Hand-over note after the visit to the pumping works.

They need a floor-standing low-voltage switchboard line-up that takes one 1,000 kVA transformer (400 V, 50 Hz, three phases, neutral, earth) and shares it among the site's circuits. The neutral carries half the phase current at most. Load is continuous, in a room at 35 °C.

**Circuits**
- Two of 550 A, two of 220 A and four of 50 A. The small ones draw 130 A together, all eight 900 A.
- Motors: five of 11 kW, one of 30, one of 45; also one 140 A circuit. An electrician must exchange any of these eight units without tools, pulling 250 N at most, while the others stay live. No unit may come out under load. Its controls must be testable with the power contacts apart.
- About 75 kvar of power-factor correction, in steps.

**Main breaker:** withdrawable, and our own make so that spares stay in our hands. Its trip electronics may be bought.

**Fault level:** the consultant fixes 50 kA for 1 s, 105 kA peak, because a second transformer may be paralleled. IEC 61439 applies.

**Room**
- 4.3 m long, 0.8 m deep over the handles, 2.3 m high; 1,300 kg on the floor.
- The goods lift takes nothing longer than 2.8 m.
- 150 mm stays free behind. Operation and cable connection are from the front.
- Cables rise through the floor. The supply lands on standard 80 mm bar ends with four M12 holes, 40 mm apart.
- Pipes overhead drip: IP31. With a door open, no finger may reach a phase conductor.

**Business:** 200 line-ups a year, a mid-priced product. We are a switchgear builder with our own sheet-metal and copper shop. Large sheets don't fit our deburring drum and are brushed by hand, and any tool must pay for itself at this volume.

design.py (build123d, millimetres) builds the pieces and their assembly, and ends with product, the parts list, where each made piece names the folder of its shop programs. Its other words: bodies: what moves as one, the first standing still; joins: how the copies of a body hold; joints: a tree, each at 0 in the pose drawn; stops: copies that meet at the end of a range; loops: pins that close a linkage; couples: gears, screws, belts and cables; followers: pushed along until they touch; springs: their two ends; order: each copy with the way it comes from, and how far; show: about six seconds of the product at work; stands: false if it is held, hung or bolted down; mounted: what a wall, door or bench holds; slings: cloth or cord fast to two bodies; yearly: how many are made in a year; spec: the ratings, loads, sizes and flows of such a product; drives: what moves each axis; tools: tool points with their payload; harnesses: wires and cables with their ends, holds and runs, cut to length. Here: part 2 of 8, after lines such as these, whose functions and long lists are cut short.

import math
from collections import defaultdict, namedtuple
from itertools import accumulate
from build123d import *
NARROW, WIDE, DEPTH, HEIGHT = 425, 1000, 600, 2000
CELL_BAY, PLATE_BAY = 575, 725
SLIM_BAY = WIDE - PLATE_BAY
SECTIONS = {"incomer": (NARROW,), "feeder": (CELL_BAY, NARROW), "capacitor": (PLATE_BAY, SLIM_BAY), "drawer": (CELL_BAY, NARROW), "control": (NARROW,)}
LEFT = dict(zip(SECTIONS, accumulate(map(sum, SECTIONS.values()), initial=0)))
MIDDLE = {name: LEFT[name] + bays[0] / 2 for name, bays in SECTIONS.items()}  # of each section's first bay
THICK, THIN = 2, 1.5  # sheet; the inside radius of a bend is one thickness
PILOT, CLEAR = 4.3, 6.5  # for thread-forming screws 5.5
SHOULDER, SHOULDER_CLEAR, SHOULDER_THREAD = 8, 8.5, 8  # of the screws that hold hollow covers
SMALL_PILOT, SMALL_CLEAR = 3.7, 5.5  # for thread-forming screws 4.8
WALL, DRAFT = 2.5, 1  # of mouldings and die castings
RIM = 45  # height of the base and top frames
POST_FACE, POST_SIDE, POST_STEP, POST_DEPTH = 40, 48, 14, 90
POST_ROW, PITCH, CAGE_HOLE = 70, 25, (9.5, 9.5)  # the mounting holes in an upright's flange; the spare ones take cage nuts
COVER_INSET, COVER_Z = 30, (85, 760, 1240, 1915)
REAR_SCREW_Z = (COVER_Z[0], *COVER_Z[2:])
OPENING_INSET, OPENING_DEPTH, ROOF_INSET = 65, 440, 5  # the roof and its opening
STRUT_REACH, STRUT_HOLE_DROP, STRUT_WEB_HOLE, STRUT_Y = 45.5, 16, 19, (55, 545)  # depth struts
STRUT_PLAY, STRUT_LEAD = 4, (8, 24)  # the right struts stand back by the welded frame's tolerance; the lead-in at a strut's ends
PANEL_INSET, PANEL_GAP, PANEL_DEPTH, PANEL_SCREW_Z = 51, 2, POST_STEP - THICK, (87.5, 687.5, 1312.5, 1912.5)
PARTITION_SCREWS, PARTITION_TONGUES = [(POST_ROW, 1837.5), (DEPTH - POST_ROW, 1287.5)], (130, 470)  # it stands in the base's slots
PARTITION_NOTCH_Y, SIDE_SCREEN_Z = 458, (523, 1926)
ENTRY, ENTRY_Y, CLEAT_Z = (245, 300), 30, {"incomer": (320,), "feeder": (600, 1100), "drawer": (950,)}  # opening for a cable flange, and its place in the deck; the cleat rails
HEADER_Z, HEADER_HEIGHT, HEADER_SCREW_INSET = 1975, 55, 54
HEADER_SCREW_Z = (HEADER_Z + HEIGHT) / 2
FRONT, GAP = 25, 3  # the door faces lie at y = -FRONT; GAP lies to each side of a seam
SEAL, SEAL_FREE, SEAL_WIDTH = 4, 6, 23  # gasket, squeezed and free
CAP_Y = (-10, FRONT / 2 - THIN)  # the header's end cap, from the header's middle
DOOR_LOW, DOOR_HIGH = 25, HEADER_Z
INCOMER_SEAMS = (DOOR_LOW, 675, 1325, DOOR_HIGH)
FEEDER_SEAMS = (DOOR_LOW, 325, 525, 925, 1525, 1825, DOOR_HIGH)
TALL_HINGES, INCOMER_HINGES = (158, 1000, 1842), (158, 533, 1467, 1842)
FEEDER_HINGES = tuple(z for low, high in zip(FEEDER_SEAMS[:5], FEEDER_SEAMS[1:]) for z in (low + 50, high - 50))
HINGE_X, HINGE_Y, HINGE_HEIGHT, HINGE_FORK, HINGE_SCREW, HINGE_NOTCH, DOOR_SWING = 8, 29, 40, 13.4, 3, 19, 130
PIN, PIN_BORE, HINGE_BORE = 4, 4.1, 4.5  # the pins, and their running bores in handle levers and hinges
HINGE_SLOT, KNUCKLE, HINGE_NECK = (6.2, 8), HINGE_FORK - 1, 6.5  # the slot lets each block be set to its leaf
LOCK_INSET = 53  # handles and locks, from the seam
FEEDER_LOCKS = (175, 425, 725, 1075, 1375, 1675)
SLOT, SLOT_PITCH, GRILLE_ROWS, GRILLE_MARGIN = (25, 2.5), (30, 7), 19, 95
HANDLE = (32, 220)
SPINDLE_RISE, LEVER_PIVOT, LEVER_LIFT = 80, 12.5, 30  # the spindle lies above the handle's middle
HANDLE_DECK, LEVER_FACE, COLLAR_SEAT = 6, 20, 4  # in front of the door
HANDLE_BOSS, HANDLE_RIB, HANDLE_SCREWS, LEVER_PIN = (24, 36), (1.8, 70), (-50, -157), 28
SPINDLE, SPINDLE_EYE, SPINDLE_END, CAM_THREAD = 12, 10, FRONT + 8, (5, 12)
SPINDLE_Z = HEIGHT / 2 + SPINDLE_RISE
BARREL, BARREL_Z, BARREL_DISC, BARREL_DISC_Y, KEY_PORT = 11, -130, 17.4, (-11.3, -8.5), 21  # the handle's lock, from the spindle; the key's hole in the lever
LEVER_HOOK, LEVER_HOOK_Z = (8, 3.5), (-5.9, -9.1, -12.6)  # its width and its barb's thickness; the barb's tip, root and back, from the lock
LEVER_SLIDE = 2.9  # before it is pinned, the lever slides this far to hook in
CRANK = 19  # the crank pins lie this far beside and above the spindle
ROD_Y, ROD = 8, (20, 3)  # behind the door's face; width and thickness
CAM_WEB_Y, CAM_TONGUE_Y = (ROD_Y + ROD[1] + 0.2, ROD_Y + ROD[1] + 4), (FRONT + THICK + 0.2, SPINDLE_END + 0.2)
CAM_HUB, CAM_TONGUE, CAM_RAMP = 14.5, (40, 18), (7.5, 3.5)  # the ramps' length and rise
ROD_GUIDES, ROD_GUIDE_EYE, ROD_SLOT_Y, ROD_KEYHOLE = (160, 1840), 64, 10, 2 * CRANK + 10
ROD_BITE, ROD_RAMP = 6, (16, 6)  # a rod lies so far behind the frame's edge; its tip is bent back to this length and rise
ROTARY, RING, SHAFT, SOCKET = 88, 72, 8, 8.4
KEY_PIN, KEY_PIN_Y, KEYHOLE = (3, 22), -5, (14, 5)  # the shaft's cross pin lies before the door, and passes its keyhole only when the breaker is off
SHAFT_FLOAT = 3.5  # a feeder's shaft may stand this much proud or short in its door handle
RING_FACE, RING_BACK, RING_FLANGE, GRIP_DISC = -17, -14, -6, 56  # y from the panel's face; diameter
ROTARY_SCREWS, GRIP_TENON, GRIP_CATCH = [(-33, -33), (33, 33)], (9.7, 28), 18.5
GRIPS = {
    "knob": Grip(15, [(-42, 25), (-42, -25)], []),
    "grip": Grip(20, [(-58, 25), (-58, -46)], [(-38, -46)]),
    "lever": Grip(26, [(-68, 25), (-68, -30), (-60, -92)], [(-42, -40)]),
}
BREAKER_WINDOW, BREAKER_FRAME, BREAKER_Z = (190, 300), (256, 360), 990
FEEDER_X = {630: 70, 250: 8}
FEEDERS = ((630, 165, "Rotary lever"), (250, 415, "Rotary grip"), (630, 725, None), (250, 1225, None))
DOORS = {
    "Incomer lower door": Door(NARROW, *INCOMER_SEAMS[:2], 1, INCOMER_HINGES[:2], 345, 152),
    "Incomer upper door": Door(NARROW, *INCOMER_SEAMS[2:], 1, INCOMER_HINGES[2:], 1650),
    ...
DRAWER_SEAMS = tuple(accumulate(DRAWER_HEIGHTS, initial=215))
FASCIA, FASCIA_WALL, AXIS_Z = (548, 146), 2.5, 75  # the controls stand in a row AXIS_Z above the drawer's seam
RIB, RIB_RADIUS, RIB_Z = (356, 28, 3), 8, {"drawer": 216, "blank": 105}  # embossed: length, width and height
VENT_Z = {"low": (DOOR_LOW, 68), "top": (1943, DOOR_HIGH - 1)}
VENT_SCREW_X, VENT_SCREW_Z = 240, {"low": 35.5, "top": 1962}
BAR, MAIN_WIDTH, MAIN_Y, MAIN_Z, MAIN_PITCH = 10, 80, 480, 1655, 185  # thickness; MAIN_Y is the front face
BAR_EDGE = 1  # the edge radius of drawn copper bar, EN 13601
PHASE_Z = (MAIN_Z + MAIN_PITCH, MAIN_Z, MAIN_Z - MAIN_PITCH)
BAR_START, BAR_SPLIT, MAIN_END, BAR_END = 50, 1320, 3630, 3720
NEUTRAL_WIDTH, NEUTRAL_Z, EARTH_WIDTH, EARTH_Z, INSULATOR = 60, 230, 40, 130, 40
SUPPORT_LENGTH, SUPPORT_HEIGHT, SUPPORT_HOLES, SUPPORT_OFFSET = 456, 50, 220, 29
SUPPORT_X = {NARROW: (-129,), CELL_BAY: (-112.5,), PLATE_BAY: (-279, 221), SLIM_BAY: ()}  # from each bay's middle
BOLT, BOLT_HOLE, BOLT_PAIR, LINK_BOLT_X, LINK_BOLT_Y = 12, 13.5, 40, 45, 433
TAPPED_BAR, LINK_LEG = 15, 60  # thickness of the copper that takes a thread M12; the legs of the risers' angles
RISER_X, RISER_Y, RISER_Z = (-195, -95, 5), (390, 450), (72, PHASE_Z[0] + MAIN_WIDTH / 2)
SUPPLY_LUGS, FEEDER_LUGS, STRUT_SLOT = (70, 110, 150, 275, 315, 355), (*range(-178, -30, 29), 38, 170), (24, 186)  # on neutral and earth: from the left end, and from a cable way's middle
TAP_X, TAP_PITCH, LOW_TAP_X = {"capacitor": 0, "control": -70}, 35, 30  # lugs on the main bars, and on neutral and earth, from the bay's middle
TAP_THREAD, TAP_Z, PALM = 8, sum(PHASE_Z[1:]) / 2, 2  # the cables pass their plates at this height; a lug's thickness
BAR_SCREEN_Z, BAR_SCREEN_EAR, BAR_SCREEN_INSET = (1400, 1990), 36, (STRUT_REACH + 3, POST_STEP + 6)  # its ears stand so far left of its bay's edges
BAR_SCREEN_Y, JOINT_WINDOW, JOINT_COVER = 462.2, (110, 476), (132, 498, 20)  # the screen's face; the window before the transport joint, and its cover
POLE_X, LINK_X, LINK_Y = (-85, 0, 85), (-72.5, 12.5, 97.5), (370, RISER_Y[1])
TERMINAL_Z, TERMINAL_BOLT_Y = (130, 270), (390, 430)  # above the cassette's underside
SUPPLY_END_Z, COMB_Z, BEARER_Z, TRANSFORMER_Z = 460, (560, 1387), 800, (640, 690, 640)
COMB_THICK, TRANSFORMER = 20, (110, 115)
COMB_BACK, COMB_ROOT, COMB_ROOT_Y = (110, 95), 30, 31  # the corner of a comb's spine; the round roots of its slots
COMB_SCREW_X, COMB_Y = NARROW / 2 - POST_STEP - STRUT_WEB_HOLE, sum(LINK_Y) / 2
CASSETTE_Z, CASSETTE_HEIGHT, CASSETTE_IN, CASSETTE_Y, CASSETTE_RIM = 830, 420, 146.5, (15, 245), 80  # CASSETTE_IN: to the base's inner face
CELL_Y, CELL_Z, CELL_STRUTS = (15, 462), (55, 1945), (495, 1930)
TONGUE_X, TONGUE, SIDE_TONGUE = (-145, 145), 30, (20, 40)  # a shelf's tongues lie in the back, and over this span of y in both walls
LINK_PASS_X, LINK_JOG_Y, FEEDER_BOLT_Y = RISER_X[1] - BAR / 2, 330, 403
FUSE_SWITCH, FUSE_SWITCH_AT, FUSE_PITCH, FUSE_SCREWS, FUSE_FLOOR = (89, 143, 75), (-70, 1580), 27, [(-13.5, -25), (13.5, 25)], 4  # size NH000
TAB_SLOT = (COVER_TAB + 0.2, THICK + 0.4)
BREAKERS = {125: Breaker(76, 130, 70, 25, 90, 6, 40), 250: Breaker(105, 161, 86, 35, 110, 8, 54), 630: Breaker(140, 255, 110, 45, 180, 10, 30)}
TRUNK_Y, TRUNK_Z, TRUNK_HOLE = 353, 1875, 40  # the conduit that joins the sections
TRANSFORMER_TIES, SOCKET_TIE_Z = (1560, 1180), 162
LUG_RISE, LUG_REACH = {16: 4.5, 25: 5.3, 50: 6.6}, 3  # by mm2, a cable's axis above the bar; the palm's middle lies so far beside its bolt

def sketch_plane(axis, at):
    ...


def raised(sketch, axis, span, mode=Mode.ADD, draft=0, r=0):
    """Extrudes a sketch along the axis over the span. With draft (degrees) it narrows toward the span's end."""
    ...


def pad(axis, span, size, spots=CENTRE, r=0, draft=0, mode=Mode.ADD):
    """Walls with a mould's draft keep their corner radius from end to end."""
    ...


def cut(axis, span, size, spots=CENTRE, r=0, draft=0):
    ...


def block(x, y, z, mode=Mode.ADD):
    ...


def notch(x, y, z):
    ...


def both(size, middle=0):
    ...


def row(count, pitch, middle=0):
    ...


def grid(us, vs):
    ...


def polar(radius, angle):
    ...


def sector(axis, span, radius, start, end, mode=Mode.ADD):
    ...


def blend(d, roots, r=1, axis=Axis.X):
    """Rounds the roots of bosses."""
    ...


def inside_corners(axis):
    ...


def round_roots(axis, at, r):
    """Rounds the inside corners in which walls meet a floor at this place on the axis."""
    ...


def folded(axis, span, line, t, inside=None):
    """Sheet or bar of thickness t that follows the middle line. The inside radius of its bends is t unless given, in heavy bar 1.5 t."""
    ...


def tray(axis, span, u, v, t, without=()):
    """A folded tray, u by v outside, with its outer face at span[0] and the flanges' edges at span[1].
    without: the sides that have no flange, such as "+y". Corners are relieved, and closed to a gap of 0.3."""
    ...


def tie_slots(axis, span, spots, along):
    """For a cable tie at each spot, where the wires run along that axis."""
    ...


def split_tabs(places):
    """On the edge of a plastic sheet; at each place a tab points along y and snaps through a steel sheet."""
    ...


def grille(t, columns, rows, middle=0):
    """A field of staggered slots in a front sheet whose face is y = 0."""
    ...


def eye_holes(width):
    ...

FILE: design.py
def depth_strut(play):
    """A Z between the front and rear uprights; its inner leg carries a cell or a plate"""
    reach, t, half, (aside, along) = STRUT_REACH - POST_STEP - play, THICK / 2, (STRUT_Y[1] - STRUT_Y[0]) / 2, STRUT_LEAD
    with BuildPart() as part:
        folded("y", (-half, half), [(t, 25), (t, -t), (reach - t, -t), (reach - t, -28)], THICK)
        for side in (1, -1):
            notch((reach - 2 * THICK, reach), (side * (half - along - 3), side * half), (-28, 0))
            block((reach - 2 * THICK, reach), (side * (half - along), side * half), (-THICK, 0))
            cut("z", (-THICK, 0), [(reach - aside, side * half), (reach, side * (half - along)), (reach, side * half)][::side])
        cut("x", (reach - THICK, reach), PILOT, grid(row(5, 100), [-STRUT_HOLE_DROP]))
        if not play:
            cut("z", (-THICK, 0), PILOT, grid([STRUT_WEB_HOLE], both(2 * COMB_Y - DEPTH)))
            tie_slots("x", (reach - THICK, reach), grid(both(2 * TRUNK_Y - DEPTH), [-STRUT_HOLE_DROP]), "z")
    return part.part


def make_depth_strut():
    return depth_strut(0)


def make_right_strut():
    """Cells and plates are drawn against their left struts, and float on shoulder screws in these."""
    return depth_strut(STRUT_PLAY)


def make_partition():
    """Parts two sections; the bars pass its rear notches"""
    with BuildPart() as part:
        block((0, THIN), (POST_ROW + 10, DEPTH - POST_ROW - 10), (RIM, HEIGHT - RIM - 7))
        pad("x", (0, THIN), (TONGUE, 10), grid(PARTITION_TONGUES, [RIM]), r=2)
        pad("x", (0, THIN), (26, 24), PARTITION_SCREWS, r=2)
        cut("x", (0, THIN), CLEAR, PARTITION_SCREWS)
        for z in ((95, 290), (PHASE_Z[2] - 65, HEIGHT)):
            notch((0, THIN), (PARTITION_NOTCH_Y, DEPTH), z)
        cut("x", (0, THIN), TRUNK_HOLE, [(TRUNK_Y, TRUNK_Z)])
        tie_slots("x", (0, THIN), grid([TRUNK_Y], TRANSFORMER_TIES), "z")
    return part.part


def make_side_screen():
    """An angle, spot welded to the partition, whose face is x = 0. It shuts the way to the bars beside the next section's mounting plate"""
    t, reach = THIN / 2, POST_STEP - THICK - THIN + STRUT_REACH - THICK - 1
    with BuildPart() as part:
        folded("z", SIDE_SCREEN_Z, [(t, PARTITION_NOTCH_Y - 30), (t, PARTITION_NOTCH_Y - t), (reach, PARTITION_NOTCH_Y - t)], THIN)
    return part.part


# ---------------------------------------------------------------- panels


def make_end_panel():
    """Lies flush in the uprights' rebate."""
    with BuildPart() as part:
        tray("x", (0, PANEL_DEPTH), both(DEPTH - 2 * PANEL_INSET), both(HEIGHT - 2 * RIM - 2 * PANEL_GAP), THICK)
        cut("x", (0, THICK), SHOULDER_CLEAR, grid(both(DEPTH - 2 * POST_ROW), [z - HEIGHT / 2 for z in PANEL_SCREW_Z]))
    return part.part


def rear_panel(width):
    """Air leaves through its upper slots"""
    with BuildPart() as part:
        pad("y", (0, THIN), (width - 10, HEIGHT - 40), r=3)
        cut("y", (0, THIN), CLEAR, grid(both(width - 2 * COVER_INSET), [z - HEIGHT / 2 for z in REAR_SCREW_Z]))
        cut("y", (0, THIN), (80, SLOT[1]), grid(row((width - 100) // 90, 90), row(15, 10, 855)))
    return part.part


def make_narrow_rear_panel():
    return rear_panel(NARROW)


def make_wide_rear_panel():
    return rear_panel(WIDE)


def roof(width):
    """Closed against drips; its four bolts shut the lifting holes"""
    with BuildPart() as part:
        pad("z", (0, THIN), (width - 2 * ROOF_INSET, DEPTH - 2 * ROOF_INSET), r=4)
        cut("z", (0, THIN), BOLT_HOLE, eye_holes(width))
    return part.part


def make_narrow_roof():
    return roof(NARROW)


def make_wide_roof():
    return roof(WIDE)


def make_cable_flange():
    """Rubber membranes that the cables pierce; its lip snaps under the deck"""
    with BuildPart() as part:
        pad("z", (0, 12), tuple(side + 20 for side in ENTRY), r=12)
        pad("z", (-THICK, 0), ENTRY, r=12)
        pad("z", (-THICK, -4.5), (ENTRY[0] + 1.2, ENTRY[1] + 1.2), r=12.6, draft=20)
        cut("z", (2, 12), 65, grid(row(3, 78), row(3, 72, 38)))
        cut("z", (2, 12), 28, grid(row(7, 33), row(2, 34, -110)))
    return part.part


def header(width):
    """The blue strip: a J whose short leg is screwed to the top frame from inside."""
    t = THIN / 2
    with BuildPart() as part:
        folded("x", both(width - 4), [(t - FRONT, HEADER_HEIGHT), (t - FRONT, t), (-t, t), (-t, HEIGHT - HEADER_Z - 3)], THIN)
        cut("y", (-THIN, 0), PILOT, grid(both(width - 2 * HEADER_SCREW_INSET), [HEADER_SCREW_Z - HEADER_Z]))
    return part.part


def make_narrow_header():
    return header(NARROW)


def make_wide_header():
    return header(WIDE)


def make_header_cap():
    """Closes the header's end; its open side lies behind the header's face."""
    high, long = HEIGHT - HEADER_Z - 2 * THIN - 0.2, HEADER_SCREW_INSET + 10
    floor = CAP_Y[1] - WALL
    with BuildPart() as part:
        pad("y", CAP_Y, (long, high), [(long / 2, 0)], r=2, draft=DRAFT)
        fillet(part.edges().group_by(Axis.Y)[-1], 1.5)
        cut("y", (CAP_Y[0], floor), (long - 2 * WALL, high - 2 * WALL), [(long / 2, 0)], r=1, draft=DRAFT)
        round_roots(Axis.Y, floor, 0.8)
        pad("y", (floor, 0), 11, [(HEADER_SCREW_INSET, 0)], draft=DRAFT)
        cut("y", CAP_Y[::-1], PILOT - 0.1, [(HEADER_SCREW_INSET, 0)], draft=-0.5)
    return part.part


# ---------------------------------------------------------------- doors and covers


def front_tray(bay, low, high):
    """The origin is the middle of the face."""
    tray("y", (0, FRONT - SEAL), both(bay - 2 * GAP), both(high - low - 2 * GAP), THICK)


def lock_x(door):
    return door.side * (door.bay / 2 - LOCK_INSET)


def door_leaf(name):
    door, face = DOORS[name], (0, THICK)
    middle, x = (door.low + door.high) / 2, lock_x(door)
    with BuildPart() as part:
        front_tray(door.bay, door.low, door.high)
        cut("y", (0, FRONT), (2 * HINGE_NOTCH, HINGE_HEIGHT + 2), [(-door.side * door.bay / 2, z - middle) for z in door.hinges])
        if door.handle:
            z = door.handle + SPINDLE_RISE - middle
            cut("y", face, (HANDLE_BOSS[0] + 0.4, HANDLE_BOSS[1] + 0.4), [(x, z)], r=2)
            cut("y", face, SMALL_CLEAR, [(x, z + dz) for dz in HANDLE_SCREWS])
        else:
            for z in FEEDER_LOCKS:
                if door.low < z < door.high:
                    lock_hole(face, (x, z - middle))
            for amps, z, grip in FEEDERS:
                if grip and door.low < z < door.high:
                    rotary_holes(face, FEEDER_X[amps], z - middle, KEYHOLE[0])
                    cut("y", face, (KEY_PIN[1] + 4, KEYHOLE[1]), [(FEEDER_X[amps], z - middle)], r=1)
        if door.grille:
            columns = (door.bay - 2 * GRILLE_MARGIN - SLOT[0]) // SLOT_PITCH[0] + 1
            grille(THICK, columns, GRILLE_ROWS, door.grille - middle)
    return part.part


def lock_hole(span, spot):
    """The usual cut-out of a quarter-turn lock: 22.5 across, 20.2 over its flats."""
    with BuildSketch(sketch_plane("y", span[0])) as hole:
        with Locations(spot):
            Circle(11.25)
            Rectangle(20.2, 24, mode=Mode.INTERSECT)
    raised(hole.sketch, "y", span, Mode.SUBTRACT)


def rotary_holes(span, x, z, bore=24):
    cut("y", span, bore, [(x, z)])
    cut("y", span, 3.4, [(x + u, z + v) for u, v in ROTARY_SCREWS])


def make_incomer_lower_door():
    return door_leaf("Incomer lower door")


def make_incomer_upper_door():
    return door_leaf("Incomer upper door")


def make_feeder_door_a():
    return door_leaf("Feeder door A")


def make_feeder_door_b():
    return door_leaf("Feeder door B")


def make_feeder_door_c():
    return door_leaf("Feeder door C")


def make_feeder_door_d():
    return door_leaf("Feeder door D")


def make_feeder_door_e():
    return door_leaf("Feeder door E")


def make_cable_door():
    return door_leaf("Cable door")


def make_wide_door():
    return door_leaf("Wide door")


def make_slim_door():
    return door_leaf("Slim door")


def make_end_door():
    return door_leaf("End door")


def cover_screws(bay, low, high):
    return grid(both(bay - 2 * COVER_INSET), [z - (low + high) / 2 for z in COVER_Z if low < z < high])


def make_breaker_cover():
    low, high = INCOMER_SEAMS[1:3]
    z = BREAKER_Z - (low + high) / 2
    with BuildPart() as part:
        front_tray(NARROW, low, high)
        cut("y", (0, THICK), (BREAKER_WINDOW[0] + 6, BREAKER_WINDOW[1] + 6), [(0, z)], r=2)
        cut("y", (0, THICK), SHOULDER_CLEAR, cover_screws(NARROW, low, high))
    return part.part


def make_feeder_top_cover():
    with BuildPart() as part:
        front_tray(CELL_BAY, *FEEDER_SEAMS[-2:])
        cut("y", (0, THICK), SHOULDER_CLEAR, cover_screws(CELL_BAY, *FEEDER_SEAMS[-2:]))
    return part.part


def make_door_stiffener():
    """A hat, spot welded inside a tall door"""
    t = THIN / 2
    with BuildPart() as part:
        folded("z", both(1600), [(-32, t), (-16, t), (-16, 15), (16, 15), (16, t), (32, t)], THIN)
    return part.part


def gasket(bay, hinges):
    """Self-adhesive sponge round a bay's front, notched at the hinges"""
    wide, high = bay - 2 * THICK, DOOR_HIGH - DOOR_LOW - 2
    with BuildPart() as part:
        pad("y", (-SEAL_FREE, 0), (wide, high))
        cut("y", (-SEAL_FREE, 0), (wide - 2 * SEAL_WIDTH, high - SEAL_WIDTH), r=4)
        cut("y", (-SEAL_FREE, 0), (2 * HINGE_NOTCH - 1, HINGE_HEIGHT + 1), [(-bay / 2, z - HEIGHT / 2) for z in hinges])
    return part.part


def make_incomer_gasket():
    return gasket(NARROW, INCOMER_HINGES)


def make_feeder_gasket():
    return gasket(CELL_BAY, FEEDER_HINGES)


def make_door_gasket_275():
    return gasket(SLIM_BAY, TALL_HINGES)


def make_door_gasket_425():
    return gasket(NARROW, TALL_HINGES)


def make_door_gasket_725():
    return gasket(PLATE_BAY, TALL_HINGES)


def hinge_fork():
    """The room in which the leaf swings; it opens toward +x."""
    eye, open_end = 4.8, 2 * HINGE_NOTCH
    with BuildPart() as part:
        pad("z", both(HINGE_HEIGHT), [(0, 0), polar(10, -DOOR_SWING), (open_end, -10), (open_end, HINGE_Y - 4), (-2.8, HINGE_Y - 4), (-2.8, 0)])
        pad("z", both(HINGE_HEIGHT), 2 * eye)
        pad("x", (-HINGE_X, open_end), (3 * HINGE_Y, HINGE_FORK - 0.1), draft=-DRAFT, mode=Mode.INTERSECT)
        fillet([edge for edge in part.edges() if abs(edge.center().Z) > 1 or edge.center().Y > eye], 0.4)
    return part.part


def make_hinge_block():
    """The pin's axis is z. The leaf hides the screw, and meets the fork's outer wall when the door is open."""
    outer, inner, half, fork = 1 - HINGE_X, HINGE_NOTCH - HINGE_X - 1, HINGE_HEIGHT / 2, hinge_fork()
    wide, x, cheek = inner - outer, (inner + outer) / 2, half - HINGE_FORK / 2
    with BuildPart() as part:
        for end in (half, -half):
            pad("z", (0, end), (wide, 2 * (HINGE_Y + 7)), [(x, HINGE_Y)], r=5, draft=DRAFT)
        notch((outer, inner), (HINGE_Y, 3 * HINGE_Y), both(HINGE_HEIGHT))
        add(fork, mode=Mode.SUBTRACT)
        cut("y", (HINGE_Y, 4.5), (wide - 2 * WALL, cheek - 2 * WALL), grid([x], both(HINGE_FORK + cheek)), r=1.5, draft=1.5)  # cored from the rear
        cut("y", (4.5, -3), (2.4, 5), grid([5.4], both(HINGE_FORK + cheek)), r=0.8, draft=2)
        cut("z", both(HINGE_HEIGHT), PIN)
        cut("y", (HINGE_Y - 4, HINGE_Y), HINGE_SLOT, [(HINGE_SCREW, 0)], r=2.8, draft=-2)
    return part.part


def make_hinge_leaf():
    """Welded behind the door's face."""
    seat, edge, knuckle = HINGE_Y - FRONT + THICK, HINGE_NOTCH - HINGE_X, both(KNUCKLE)
    with BuildPart() as part:
        with BuildSketch(Plane.XY.offset(knuckle[0])) as neck:
            Circle(4.5)
            Polygon((0, 0), (edge - 0.8, 0), (edge - 0.8, seat), (edge + 14, seat), (edge + 14, seat + 4), (edge + 3, seat + HINGE_NECK), (4, seat + HINGE_NECK), (0, 4), align=None)
            fillet([corner for corner in neck.vertices() if corner.X < edge and corner.Y > 1], 0.8)
        extrude(amount=knuckle[1] - knuckle[0])
        pad("y", (seat, seat + 4), (24, 30), [(edge + 12, 0)], r=3)
        cut("z", knuckle, HINGE_BORE)
    return part.part


def housing_shape(inset):
    """The handle housing's outside, or with an inset its hollow."""
    wide, long = HANDLE
    top, foot = long / 2 - SPINDLE_RISE, -long / 2 - SPINDLE_RISE
    deck, end, crest = inset - HANDLE_DECK, 1.15 * inset - 9, 1.15 * inset - 19
    with BuildPart() as part:
        pad("y", (0, -LEVER_FACE), (wide - 2 * inset, long - 2 * inset), [(0, -SPINDLE_RISE)], r=6 - inset, draft=DRAFT)
        pad("x", both(wide), [(0, foot), (0, top), (end, top), (crest, top - 18), (crest, foot + 18), (end, foot)], mode=Mode.INTERSECT)
        cut("y", (deck, -LEVER_FACE), (2 * wide, long - 32 + 2 * inset), [(0, 2 - SPINDLE_RISE)], draft=-DRAFT)
        cut("y", (deck, -LEVER_FACE), 37 + 2 * inset, draft=-DRAFT)
        pad("y", (deck, deck - 8), (23.4 - 2 * inset, 125 - 2 * inset), [(0, -103.5)], r=4 - inset, draft=DRAFT)
        fillet(part.edges().filter_by_position(Axis.Y, deck - 8.01, deck - 7.99).filter_by(Plane.XZ), 1)
    return part.part


def make_handle_housing():
    """The spindle's axis is y, the door's face y = 0. The rib keeps the folded lever from turning."""
    under, rear, seat, floor = WALL - HANDLE_DECK, ROD_Y - 0.2, -COLLAR_SEAT, 2.2 - COLLAR_SEAT
    outside, inside = housing_shape(0), housing_shape(WALL)
    with BuildPart() as part:
        add(outside)
        add(inside, mode=Mode.SUBTRACT)
        fillet([edge for edge in inside_corners(Axis.Z) if edge.length > 0.75 * HANDLE[1]], 1)
        pad("y", (0, -12), 9.6, grid([0], HANDLE_SCREWS), draft=-0.5)
        pad("y", (under, 0), HANDLE_RIB, grid(both(21), [-HANDLE_RIB[1] / 2]), draft=DRAFT)
        pad("y", (under, rear), (HANDLE_BOSS[0] + 0.1, HANDLE_BOSS[1] + 0.1), r=3, draft=DRAFT)
        cut("y", (rear, floor), (HANDLE_BOSS[0] - 4, HANDLE_BOSS[1] - 4), r=1.5, draft=DRAFT)
        cut("y", (floor, under), (17, 4), [(0, -13.5)], r=1, draft=DRAFT)
        pad("y", (floor, rear), SPINDLE + 2 * WALL, draft=DRAFT)
        cut("y", (seat, rear), SPINDLE + 0.3, draft=-0.5)
        cut("y", (seat, seat + 0.6), SPINDLE + 1.3, draft=45)
        cut("y", (-HANDLE_DECK, seat), 18.4)
        sector("y", (-HANDLE_DECK, seat), 13, 30, 150, Mode.SUBTRACT)  # the spindle's lug runs here
        cut("y", (0, -12), SMALL_PILOT + 0.1, grid([0], HANDLE_SCREWS), draft=0.5)
        cut("y", (-LEVER_FACE, under), BARREL - 0.04, [(0, BARREL_Z)])  # this open eye grips the lock, so that it stays as it is turned
        notch(both(LEVER_HOOK[0] + 0.6), (-LEVER_FACE, under), (BARREL_Z, BARREL_Z + LEVER_HOOK_Z[2] - LEVER_SLIDE - 0.3))
    return part.part


def lever_back():
    """The handle lever's rear edge as (y, z), from its tip to its head. The heel meets the housing when it is lifted."""
    y, z = polar(LEVER_PIVOT - HANDLE_DECK, LEVER_LIFT)
    dy, dz = polar(6, LEVER_LIFT + 90)
    tip = 21 - HANDLE[1] / 2 - SPINDLE_RISE
    return [(-HANDLE_DECK - 8, tip), (-HANDLE_DECK, tip + 8), (-HANDLE_DECK, 0), (y - LEVER_PIVOT, z), (y - LEVER_PIVOT + dy, z + dz), (-LEVER_FACE, z + dz + 0.5)]


def make_handle_lever():
    """A channel; the pin goes through its sides and the two cheeks beside the spindle's eye. Its hook reaches behind the lock's disc."""
    back, wide, wall = lever_back(), HANDLE[0] - 2, 3
    tip, inside = back[0][1], (-HANDLE_DECK, wall - LEVER_FACE)
    (barb, root, heel), catch = (BARREL_Z + z for z in LEVER_HOOK_Z), (BARREL_DISC_Y[1] + 0.2, BARREL_DISC_Y[1] + 0.2 + LEVER_HOOK[1])
    with BuildPart() as part:
        pad("y", (-HANDLE_DECK, -LEVER_FACE), (wide, -2 * tip), draft=DRAFT)
        fillet(part.edges().filter_by(Axis.Z).group_by(Axis.Y)[0], 5)
        pad("x", both(wide), [*back, (-LEVER_FACE, tip)], mode=Mode.INTERSECT)
        for low, high in ((tip + WALL, -38), (-36, -11)):
            cut("y", inside, (wide - 2 * wall, high - low), [(0, (low + high) / 2)], r=2.5, draft=DRAFT)
        fillet(part.edges().filter_by_position(Axis.Y, inside[1] - 0.01, inside[1] + 0.01), 1.5)
        cut("y", (-HANDLE_DECK, 4 - LEVER_FACE), (4, 14), grid(both(20), [-2]), r=1, draft=DRAFT)
        cut("y", (2 - LEVER_FACE, -HANDLE_DECK), (SPINDLE_EYE + 0.3, 20), [(0, 1)], draft=-0.5)
        cut("x", both(wide), PIN_BORE, [(-LEVER_PIVOT, 0)])
        cut("y", (-LEVER_FACE, inside[1]), KEY_PORT, [(0, BARREL_Z)])
        pad("y", (-LEVER_FACE, catch[1]), (LEVER_HOOK[0], root - heel), [(0, (root + heel) / 2)], draft=0.5)
        block(both(LEVER_HOOK[0] - 1), catch, (barb, root - 1))
    return part.part


def make_handle_lock():
    """For a double-bit key; it lies flush in the housing's rib, shut in by the door. Its disc stands before the lever's hook until a quarter turn brings the flat there; its lug stops on the rib's sides"""
    face, (front, rear) = -HANDLE_DECK - 8, BARREL_DISC_Y
    with BuildPart() as part:
        pad("y", BARREL_DISC_Y, BARREL_DISC)
        notch((BARREL / 2 + 0.1, BARREL_DISC), BARREL_DISC_Y, both(BARREL_DISC))
        sector("y", BARREL_DISC_Y, BARREL, 125, 145)
        pad("y", (front, face), BARREL)
        pad("y", (rear, -0.2), BARREL - 1, draft=DRAFT)
        blend(BARREL - 1, [rear], 0.4, Axis.Y)
        cut("y", (-0.2, rear + WALL), BARREL - 5, draft=2)
        cut("y", (face, rear), 5.6, draft=2)
        cut("y", (face, rear), (8.4, 2.2), r=0.5, draft=2)
    return part.part


def make_handle_spindle():
    collar, eye = (0.1 - HANDLE_DECK, -COLLAR_SEAT), both(SPINDLE_EYE)
    with BuildPart() as part:
        pad("y", collar, 18)
        sector("y", collar, 12.5, 120, 150)
        block(eye, (-LEVER_PIVOT, collar[0]), eye)
        pad("x", eye, SPINDLE_EYE, [(-LEVER_PIVOT, 0)])
        notch(eye, (-LEVER_FACE, -LEVER_PIVOT - 4), eye)  # the gate's land
        pad("y", (collar[1], ROD_Y), SPINDLE)
        fillet([edge for face in part.faces().filter_by(Axis.Y) for wire in face.inner_wires() for edge in wire.edges()], 0.5)
        pad("y", (ROD_Y, SPINDLE_END), (SHAFT - 0.2, SHAFT - 0.2), r=0.8)
        cut("x", eye, PIN, [(-LEVER_PIVOT, 0)])
        cut("y", (SPINDLE_END - CAM_THREAD[1], SPINDLE_END), CAM_THREAD[0])
        cut("y", (SPINDLE_END - CAM_THREAD[1] - 3, SPINDLE_END), 4.2)
    return part.part


def cam_tongue(length, back):
    """Points along x. The ramps at its edges and its tip draw the door onto its gasket."""
    face, edge, (ramp, rise) = CAM_TONGUE_Y[0], CAM_TONGUE[1] / 2, CAM_RAMP
    tip = length - edge
    pad("y", (face, back), (length, 2 * edge), [(length / 2 - edge, 0)], r=6)
    for side in (1, -1):
        cut("x", (edge, tip), [(face, side * (edge - ramp)), (face + rise, side * edge), (face, side * edge)][::side])
    cut("z", both(2 * edge), [(tip - ramp, face), (tip, face), (tip, face + rise)])


def make_handle_cam():
    """Its tongue turns behind the upright; its two pins throw the rods, and reach to the door's skin so that these stay on"""
    pins = [(CRANK, CRANK), (-CRANK, -CRANK)]
    with BuildPart() as part:
        pad("y", (ROD_Y, CAM_TONGUE_Y[1]), CAM_HUB)
        with BuildSketch(sketch_plane("y", CAM_WEB_Y[0])) as arms:
            SlotCenterPoint((0, 0), pins[0], 10)
        raised(arms.sketch, "y", CAM_WEB_Y)
        pad("y", (THICK + 1, CAM_WEB_Y[0]), 6, pins)
        cam_tongue(CAM_TONGUE[0], CAM_TONGUE_Y[1])
        blend(CAM_HUB, CAM_TONGUE_Y[:1], axis=Axis.Y)
        cut("y", (ROD_Y, CAM_TONGUE_Y[1]), (SHAFT, SHAFT), r=0.8)
    return part.part


def lock_rod(guide, tip, tip_y):
    """Points up from the spindle's axis, locked. It hangs on a crank pin and runs on the guide strip's T"""
    wide, t = ROD
    flat, y = (ROD_Y, ROD_Y + t), ROD_Y + t / 2
    knee = tip - 20
    with BuildPart() as part:
        folded("x", both(wide), [(y, 80), (y, knee - (tip_y - y)), (tip_y, knee), (tip_y, tip), (tip_y + ROD_RAMP[1], tip + ROD_RAMP[0])], t, inside=2 * t)
        pad("y", flat, [(CRANK - 6.5, CRANK), (CRANK + 6.5, CRANK), (CRANK + 6.5, 60), (wide / 2, 80), (-wide / 2, 80), (CRANK - 6.5, 58)])
        pad("y", flat, 13, [(CRANK, CRANK)])
        cut("y", flat, 6.3, [(CRANK, CRANK)])
        cut("y", flat, (5.4, ROD_KEYHOLE + 6), [(0, guide + ROD_KEYHOLE / 2 - 1)], r=2.7)
        cut("y", flat, 8.4, [(0, guide + ROD_KEYHOLE)])  # keyhole, beyond the stroke
    return part.part


def make_upper_rod():
    """Reaches behind the top frame's rim."""
    return lock_rod(ROD_GUIDES[1] - SPINDLE_Z, HEIGHT - RIM + ROD_BITE - SPINDLE_Z, FRONT + THICK + 0.2 + ROD[1] / 2)


def make_lower_rod():
    """Drops into the base's slot."""
    return lock_rod(SPINDLE_Z - ROD_GUIDES[0], SPINDLE_Z - RIM + ROD_BITE, FRONT + ROD_SLOT_Y)


def make_rod_guide():
    """A strip, spot welded inside the door round the handle, whose spindle is the origin. The T at each end stands in a rod's slot"""
    seat, sheet, (low, high) = ROD_Y - THICK - 0.1, (0, THIN), (z - SPINDLE_Z for z in ROD_GUIDES)
    head = seat + ROD[1] + 0.3
    with BuildPart() as part:
        folded("x", both(36), [(head + 3, low), (THIN / 2, low), (THIN / 2, high), (head + 3, high)], THIN)
        for side, z in grid((1, -1), (low, high)):
            notch((side * 2.5, side * 11.5), (seat, head), both(THIN, z))
            notch((side * 4, side * 11.5), (head, head + 3), both(THIN, z))
        pad("y", sheet, ROD_GUIDE_EYE + 20)
        cut("y", sheet, ROD_GUIDE_EYE)
        cut("y", sheet, 14, grid([0], HANDLE_SCREWS))
    return part.part


def lock_housing(wall):
    """Quarter-turn lock; its axis is y, the panel's face y = 0."""
    with BuildPart() as part:
        pad("y", (0, 18), 22)
        block(both(20), (0, 18), both(22), Mode.INTERSECT)
        pad("z", both(6), [(-10, wall + 6), (-10.7, wall), (10.7, wall), (10, wall + 6)])  # its sprung catches
        pad("y", (0, -5), 28, draft=20)
        cut("y", (-5, 6), 16)
        cut("y", (6, 18), 12.1)
    return part.part


def make_door_lock():
    return lock_housing(THICK)


def make_drawer_lock():
    return lock_housing(FASCIA_WALL)


def make_lock_insert():
    """The lock's moving part: the insert for a double-bit key, with its cam and screw."""
    back = CAM_TONGUE_Y[0] + 4
    with BuildPart() as part:
        cam_tongue(56, back)
        pad("y", (back, back + 3), hexagon(12))
        pad("y", (3, CAM_TONGUE_Y[0]), 12)
        pad("y", (-4, 3), 5)
        pad("y", (-3, 3), (2, 11))
    return part.part


def make_rotary_plate():
    """The shaft's axis is y, the panel's face y = 0. It traps the ring's flange, whose ends meet its stop."""
    with BuildPart() as part:
        pad("y", (0, -12), (ROTARY, ROTARY), r=6, draft=3)
        fillet(part.edges().group_by(Axis.Y)[0], 1.5)
        cut("y", (0, -9), (ROTARY - 2 * WALL, ROTARY - 2 * WALL), r=3.5, draft=3)
        round_roots(Axis.Y, -9, 1)
        pad("y", (-9, 0), 6.5, ROTARY_SCREWS, draft=DRAFT)
        sector("y", (-9, RING_FLANGE), 39.5, 75, 105)
        cut("y", (-12, 0), RING + 0.3, draft=-DRAFT)
        cut("y", (-9, 0), 2.3, ROTARY_SCREWS)
    return part.part


def make_rotary_ring():
    """The hub, whose rim shows round the grip. Its tenon drives the grip; its funnel finds the square shaft."""
    tenon = RING_FACE - 16
    with BuildPart() as part:
        pad("y", (-12, RING_FACE), RING - 0.2, draft=15)
        pad("y", (-12, RING_FLANGE), RING - 0.2, draft=-DRAFT)
        sector("y", (-8.8, RING_FLANGE), 40, 105, 345)
        cut("y", (RING_FLANGE, RING_BACK), RING - 2 * WALL, draft=3)
        round_roots(Axis.Y, RING_BACK, 1)
        pad("y", (RING_BACK, -0.2), 29.5, draft=DRAFT)
        cut("y", (-0.2, RING_BACK), 25.5, draft=DRAFT)
        pad("y", (RING_BACK, -1), (SOCKET + 6.4, SOCKET + 6.4), r=3, draft=DRAFT)
        pad("y", (RING_BACK, -2), (2.2, 25.4), grid(both(SOCKET), [0]), draft=0.5)
        pad("y", (RING_BACK, -2), (26.4, 2.2), draft=0.5)
        cut("y", (-1, RING_BACK), (SOCKET, SOCKET), draft=0.5)
        cut("y", (-1, -3), (SOCKET + 2, SOCKET + 2), draft=30)
        cut("y", (-1, KEY_PIN_Y - KEY_PIN[0] / 2 - SHAFT_FLOAT), (KEY_PIN[0] + 1.4, KEY_PIN[1]), draft=DRAFT)
        pad("y", (RING_FACE, tenon), GRIP_TENON, r=2, draft=DRAFT)
        cut("y", (tenon, RING_FACE), tuple(size - 4 for size in GRIP_TENON), r=1, draft=DRAFT)
        cut("y", (RING_FACE, RING_BACK), (5.6, 3.2), grid([0], both(2 * GRIP_CATCH - 3.1)))
    return part.part


def grip_shape(grip, inset):
    """A rotary grip's outside, or with an inset its hollow."""
    (face, top), tip = grip.front[0], grip.front[-1][1]
    with BuildPart() as disc:
        pad("y", (RING_FACE, RING_FACE - 6 + inset), GRIP_DISC - 2 * inset, draft=DRAFT)
        fillet(disc.edges().group_by(Axis.Y)[0], WALL / 2)
    with BuildPart() as part:
        pad("y", (RING_FACE, face), (grip.wide - 2 * inset, top - tip - 2 * inset), [(0, (top + tip) / 2)], r=5 - inset, draft=DRAFT)
        with BuildSketch(sketch_plane("x", -GRIP_DISC)) as side:
            Polygon((0, top), *[(y + inset, z) for y, z in grip.front], (0, tip), align=None)
            if grip.front[2:]:
                fillet([corner for corner in side.vertices() if tip < corner.Y < top], 150 - inset)
        extrude(amount=2 * GRIP_DISC, mode=Mode.INTERSECT)
        faces = [face for face in part.faces() if face.normal_at().Y < -0.9]
        fillet([edge for edge in part.edges() if sum(edge in face.edges() for face in faces) == 1], 3.5 - inset)
        add(disc.part)
    return part.part


def grip_back(grip):
    """Its rear edge as (y, z), from the top down."""
    edge = [(RING_FACE, GRIP_DISC / 2), (RING_FACE, -GRIP_DISC / 2), *grip.back]
    return [*edge, (edge[-1][0], grip.front[-1][1] - 5)]

def rotary_grip(grip):
    """Stands upright when the breaker is on. Two ribs straddle the ring's tenon, and two legs snap behind its face."""
    outside, inside, back, face = grip_shape(grip, 0), grip_shape(grip, WALL), grip_back(grip), grip.front[0][0]
    with BuildPart() as hollow:
        add(inside)
        if grip.wide - 2 * WALL > GRIP_TENON[0] + 1:
            cut("y", (RING_FACE, face), (GRIP_DISC, 1.2), grid([0], both(20)), draft=-0.5)
            pad("y", (RING_FACE, RING_FACE - 17), (GRIP_TENON[0] + 0.3, GRIP_TENON[1]), draft=DRAFT)
    with BuildPart() as part:
        add(outside)
        add(hollow.part, mode=Mode.SUBTRACT)
        cut("x", both(GRIP_DISC), [*back, (0, back[-1][1]), (0, back[0][1])])
        for way in (1, -1):
            pad("y", (RING_FACE, face + 2), (5, 2.4), [(0, way * (GRIP_CATCH - 0.4))], draft=-0.5)
            pad("x", both(5), [(RING_BACK + y, way * (GRIP_CATCH + out)) for y, out in ((-3, -1.6), (-3, 0), (0, 0), (0, 0.8), (0.6, 0.8), (3, -0.6), (3, -1.6))[::way]])
    return part.part


def make_rotary_knob():
    return rotary_grip(GRIPS["knob"])


def make_rotary_grip():
    return rotary_grip(GRIPS["grip"])


def make_rotary_lever():
    return rotary_grip(GRIPS["lever"])


def ribs(heights):
    """Embossed in a flat front plate whose face lies at y = -THICK."""
    for z in heights:
        pad("y", (-THICK, -THICK - RIB[2]), RIB[:2], [(0, z)], r=RIB_RADIUS, draft=45)
        cut("y", (0, -RIB[2]), RIB[:2], [(0, z)], r=RIB_RADIUS, draft=45)


def blank_plate(end, low, high, rib):
    """Closes the drawer column; the vent strip's screws hold it. The origin lies at height low."""
    air = (RIM + 2, VENT_Z["low"][1] - 4) if end == "low" else (VENT_Z["top"][0] + 3, HEIGHT - RIM)
    with BuildPart() as part:
        pad("y", (-THICK, 0), (CELL_BAY - 2 * GAP, high - low), [(0, (high - low) / 2)], r=2)
        cut("y", (-THICK, 0), (104, air[1] - air[0]), grid(row(4, 114), [sum(air) / 2 - low]), r=2)
        cut("y", (-THICK, 0), SHOULDER_CLEAR, grid(both(2 * VENT_SCREW_X), [VENT_SCREW_Z[end] - low]))
        ribs(rib)
    return part.part


def make_low_blank():
    return blank_plate("low", DOOR_LOW, DRAWER_SEAMS[0] - 1, [RIB_Z["blank"]])


def make_top_blank():
    return blank_plate("top", DRAWER_SEAMS[-1] + 1, VENT_Z["top"][1], [])


def vent_strip(end, rows):
    low, high = VENT_Z[end]
    with BuildPart() as part:
        tray("y", (0, FRONT - THICK), both(FASCIA[0]), both(high - low), THIN)
        grille(THIN, 15, rows)
        cut("y", (0, THIN), SHOULDER_CLEAR, grid(both(2 * VENT_SCREW_X), [VENT_SCREW_Z[end] - (low + high) / 2]))
    return part.part


def make_low_vent_strip():
    return vent_strip("low", 4)


def make_top_vent_strip():
    return vent_strip("top", 2)


# ---------------------------------------------------------------- bars


def bays():
    """The section, left edge and width of every bay."""
    return [(name, left, bay) for name, widths in SECTIONS.items() for left, bay in zip(accumulate(widths, initial=LEFT[name]), widths)]


MAIN_HOLDS = [left + bay / 2 + x for _, left, bay in bays() for x in SUPPORT_X[bay]]
LOW_HOLDS = [left + bay / 2 for _, left, bay in bays() if bay in (NARROW, PLATE_BAY)]  # of neutral and earth
CABLE_WAYS = [left + bay / 2 for name, left, bay in bays() if bay == NARROW and left > LEFT[name]]
RISER_TAPS = [[MIDDLE["incomer"] + link, MIDDLE["feeder"] + riser, MIDDLE["drawer"] + riser] for link, riser in zip(LINK_X, RISER_X)]


def rear_strut(bay, slotted=False):
    """A channel, welded between the rear uprights. Slots pass the earth bar's bolts, or take cable cleats."""
    t, web = THICK / 2, (0, THICK)
    with BuildPart() as part:
        folded("x", both(bay - 2 * POST_STEP), [(25, t - 25), (t, t - 25), (t, 25 - t), (25, 25 - t)], THICK)
        cut("y", web, 9)
        if slotted:
            cut("y", web, (STRUT_SLOT[1] - STRUT_SLOT[0], BOLT + 2), grid(both(sum(STRUT_SLOT)), [0]), r=BOLT / 2 + 1)
        else:
            for x in SUPPORT_X[bay]:
                cut("y", web, 6.3, [(x + SUPPORT_OFFSET, 0)])
            cut("y", web, TAB_SLOT[::-1], [(bay / 2 - BAR_SCREEN_INSET[bay <= NARROW], 0)])
    return part.part


def make_slotted_strut():
    return rear_strut(NARROW, slotted=True)


def make_rear_strut_275():
    return rear_strut(SLIM_BAY)


def make_rear_strut_425():
    return rear_strut(NARROW)


def make_rear_strut_575():
    return rear_strut(CELL_BAY)


def make_rear_strut_725():
    return rear_strut(PLATE_BAY)


def joint_cover_tabs(x=0, z=0):
    return grid(both(JOINT_COVER[0] - THICK, x), both(2 * MAIN_PITCH, z))


def bar_screen(bay, joint=None):
    """Shuts the main bars off from a cable way, whose left edge is x = 0, from the cell's wall to the partition. Its ears pass between the bars and snap into the rear struts."""
    (floor, top), face, web, heights = BAR_SCREEN_Z, BAR_SCREEN_Y + THICK / 2, MAIN_Y + BAR + SUPPORT_HEIGHT, both(SUPPORT_HOLES, MAIN_Z)
    left, right = ears = -BAR_SCREEN_INSET[0], bay - BAR_SCREEN_INSET[1]
    sheet = both(THICK, face)
    with BuildPart() as part:
        folded("x", (left + 1.5 * THICK, bay - POST_STEP - 1), [(face, top), (face, floor), (DEPTH - 2 * THICK, floor)], THICK)
        for z in heights:
            notch((right - 1.5 * THICK, bay), sheet, both(BAR_SCREEN_EAR + 2 * THICK, z))
            folded("z", both(BAR_SCREEN_EAR, z), [(left, web), (left, face), (right, face), (right, web)], THICK)
        split_tabs([Pos(x, web, z) * Rot(0, 90, 0) for x, z in grid(ears, heights)])
        cut("z", both(THICK, floor), (2 * POST_STEP + 4, 2 * POST_SIDE + 6), [(0, DEPTH)])  # round the uprights
        cut("z", both(THICK, floor), (THICK + 4, 2 * POST_DEPTH + 6), grid(both(2 * POST_STEP - THICK), [DEPTH]), r=3)
        for x, drop in ((STRUT_REACH - STRUT_PLAY, 32), (POST_STEP, 4)):  # round the depth strut
            notch((left, 4 - x), sheet, (CELL_STRUTS[1] - drop, top))
        if joint:
            cut("y", sheet, JOINT_WINDOW, [(joint, MAIN_Z)], r=6)
            cut("y", sheet, TAB_SLOT[::-1], joint_cover_tabs(joint, MAIN_Z))
    return part.part


def make_joint_screen():
    """The transport joint's bolts and plates pass through its window."""
    return bar_screen(NARROW, BAR_SPLIT - LEFT["feeder"] - CELL_BAY)


def make_joint_cover():
    """Snaps over that window, and comes off when its split tabs are pinched with pliers. The screen's face is y = 0."""
    wide, high, deep = JOINT_COVER
    with BuildPart() as part:
        tray("y", (-deep, 0), both(wide), both(high), THICK)
        split_tabs([Pos(x, 0, z) * Rot(0, 90, 0) for x, z in joint_cover_tabs()])
    return part.part


def make_bar_screen_275():
    return bar_screen(SLIM_BAY)


def make_bar_screen_425():
    return bar_screen(NARROW)


def make_main_support():
    """A Z of glass polyester; the bars lie on y = 0, at 185 centres."""
    with BuildPart() as part:
        pad("z", both(SUPPORT_LENGTH), [(-13, 0), (16, 0), (18, SUPPORT_HEIGHT - 5), (42, SUPPORT_HEIGHT - 5), (42, SUPPORT_HEIGHT), (12, SUPPORT_HEIGHT), (10.5, 10), (-13, 10)], r=1)
        cut("y", (0, 10), 8, grid([0], row(3, MAIN_PITCH)))  # press nuts M8
        cut("y", (SUPPORT_HEIGHT - 5, SUPPORT_HEIGHT), 8.4, grid([SUPPORT_OFFSET], both(SUPPORT_HOLES)))
    return part.part


def long_bar(wide, length, holds, holes, taps):
    """The first or second transport length of a bar; its origin is its left end. holes: (x, z) for M12. Taps are threaded, as are all the earth bar's holes."""
    start, end = ((BAR_START, BAR_SPLIT - 1), (BAR_SPLIT + 1, MAIN_END if wide == MAIN_WIDTH else BAR_END))[length]
    with BuildPart() as part:
        pad("x", (0, end - start), (BAR, wide), [(BAR / 2, 0)], r=BAR_EDGE)
        cut("y", (0, BAR), TAP_THREAD if wide == EARTH_WIDTH else 9, [(x - start, 0) for x in holds if start < x < end])
        cut("y", (0, BAR), BOLT if wide == EARTH_WIDTH else BOLT_HOLE, [(x - start, z) for x, z in holes + joint_holes(wide, BAR_SPLIT) if start < x < end])
        if spots := [(x - start, 0) for x in taps if start < x < end]:
            cut("y", (0, BAR), TAP_THREAD, spots)
    return part.part


def joint_holes(wide, x=0):
    return grid(both(42, x), both(BOLT_PAIR) if wide == MAIN_WIDTH else [0])


def main_bar(phase, length):
    taps = [row(3, TAP_PITCH, MIDDLE[section] + x)[phase] for section, x in TAP_X.items()]
    return long_bar(MAIN_WIDTH, length, MAIN_HOLDS, grid([x + LINK_BOLT_X for x in RISER_TAPS[phase]], both(BOLT_PAIR)), taps)


def low_bar(wide, length):
    """Bar ends of 40 and 60 to the standard, and in each cable way a lug hole for every circuit."""
    lugs = [*SUPPLY_LUGS, BAR_END - 20] + [middle + x for middle in CABLE_WAYS for x in FEEDER_LUGS]
    return long_bar(wide, length, LOW_HOLDS, grid(lugs, [0]), [MIDDLE["control"] + LOW_TAP_X])


def make_main_bar_l1_short():
    return main_bar(0, 0)


def make_main_bar_l2_short():
    return main_bar(1, 0)


def make_main_bar_l3_short():
    return main_bar(2, 0)


def make_main_bar_l1_long():
    return main_bar(0, 1)


def make_main_bar_l2_long():
    return main_bar(1, 1)


def make_main_bar_l3_long():
    return main_bar(2, 1)


def make_neutral_bar_short():
    return low_bar(NEUTRAL_WIDTH, 0)


def make_neutral_bar_long():
    return low_bar(NEUTRAL_WIDTH, 1)


def make_earth_bar_short():
    return low_bar(EARTH_WIDTH, 0)


def make_earth_bar_long():
    return low_bar(EARTH_WIDTH, 1)


def joint_plate(wide, thick=TAPPED_BAR, hole=BOLT):
    with BuildPart() as part:
        pad("y", (0, -thick), (82, wide))
        cut("y", (0, -thick), hole, joint_holes(wide))
    return part.part


def make_main_joint_plate():
    return joint_plate(MAIN_WIDTH)


def make_neutral_joint_plate():
    return joint_plate(NEUTRAL_WIDTH)


def make_earth_joint_plate():
    return joint_plate(EARTH_WIDTH, BAR, BOLT_HOLE)


def make_riser_link():
    """An extruded angle, which joins a riser's side to a main bar's face. The origin lies on that face, in line with the riser."""
    with BuildPart() as part:
        block((BAR / 2, BAR / 2 + LINK_LEG), (0, -LINK_LEG), both(MAIN_WIDTH))
        notch((BAR / 2 + TAPPED_BAR, BAR / 2 + LINK_LEG), (-TAPPED_BAR, -LINK_LEG), both(MAIN_WIDTH))
        cut("x", (0, LINK_LEG), BOLT, grid([LINK_BOLT_Y - MAIN_Y], both(BOLT_PAIR)))
        cut("y", (0, -LINK_LEG), BOLT, grid([LINK_BOLT_X], both(BOLT_PAIR)))
    return part.part


def upright_bar(y, z, holes):
    """Stands edge-on; its origin is the foot of its front edge. holes: {diameter: [(y, z)]}."""
    with BuildPart() as part:
        pad("z", (0, z[1] - z[0]), (BAR, y[1] - y[0]), [(0, (y[1] - y[0]) / 2)], r=BAR_EDGE)
        for d, spots in holes.items():
            cut("x", both(BAR), d, [(u - y[0], v - z[0]) for u, v in spots])
    return part.part


def link_holes(phases):
    return [(LINK_BOLT_Y, z) for k in phases for z in both(BOLT_PAIR, PHASE_Z[k])]


def pole_heights(amps, z):
    """Of a breaker that lies on its side, from L1 to L3."""
    return row(3, -BREAKERS[amps].pitch, z)


FUSE_POLES = row(3, -FUSE_PITCH, FUSE_SWITCH_AT[1])
FUSE_PASS_X = RISER_X[0] + BAR / 2 + LUG_RISE[50]


def make_drawer_riser():
    return upright_bar(RISER_Y, RISER_Z, {BOLT_HOLE: link_holes(range(3))})


def make_feeder_riser():
    taps = {size: [(FEEDER_BOLT_Y, pole) for amps, z, _ in FEEDERS if amps == size for pole in pole_heights(amps, z)] for size in FEEDER_X}
    return upright_bar(RISER_Y, RISER_Z, {BOLT_HOLE: link_holes(range(3)), TAP_THREAD: grid([FEEDER_BOLT_Y], FUSE_POLES) + taps[250], BREAKERS[630].screw: taps[630]})


def incomer_link(phase):
    z = CASSETTE_Z + TERMINAL_Z[1]
    return upright_bar(LINK_Y, (z - 35, PHASE_Z[phase] + MAIN_WIDTH / 2), {BOLT_HOLE: link_holes([phase]) + grid(TERMINAL_BOLT_Y, [z])})


def make_incomer_link_l1():
    return incomer_link(0)


def make_incomer_link_l2():
    return incomer_link(1)


def make_incomer_link_l3():
    return incomer_link(2)


def make_supply_link():
    """Its foot is a standard bar end 80."""
    z = CASSETTE_Z + TERMINAL_Z[0]
    return upright_bar(LINK_Y, (SUPPLY_END_Z, z + 35), {BOLT_HOLE: grid(TERMINAL_BOLT_Y, [SUPPLY_END_Z + 20, SUPPLY_END_Z + 60, z])})


def make_link_comb():
    """Braces the incomer's links against each other. The origin lies between its screws."""
    slot, end = BAR + 0.2, [(COMB_SCREW_X + 10, -40), (COMB_SCREW_X + 10, 14), COMB_BACK]
    with BuildPart() as part:
        pad("z", (0, COMB_THICK), end + [(-x, y) for x, y in end[::-1]], r=4)
        cut("z", (0, COMB_THICK), (slot, 2 * MAIN_WIDTH + slot), grid(LINK_X, [LINK_Y[0] - COMB_Y]), r=slot / 2)
        cut("z", (0, COMB_THICK), COMB_ROOT, grid(LINK_X, [COMB_ROOT_Y]))
        fillet(part.edges().filter_by(Axis.Z).group_by(Axis.Y)[0].sort_by(Axis.X)[1:-1], 3)
        cut("z", (0, COMB_THICK), CLEAR, grid(both(2 * COMB_SCREW_X), [0]))
    return part.part
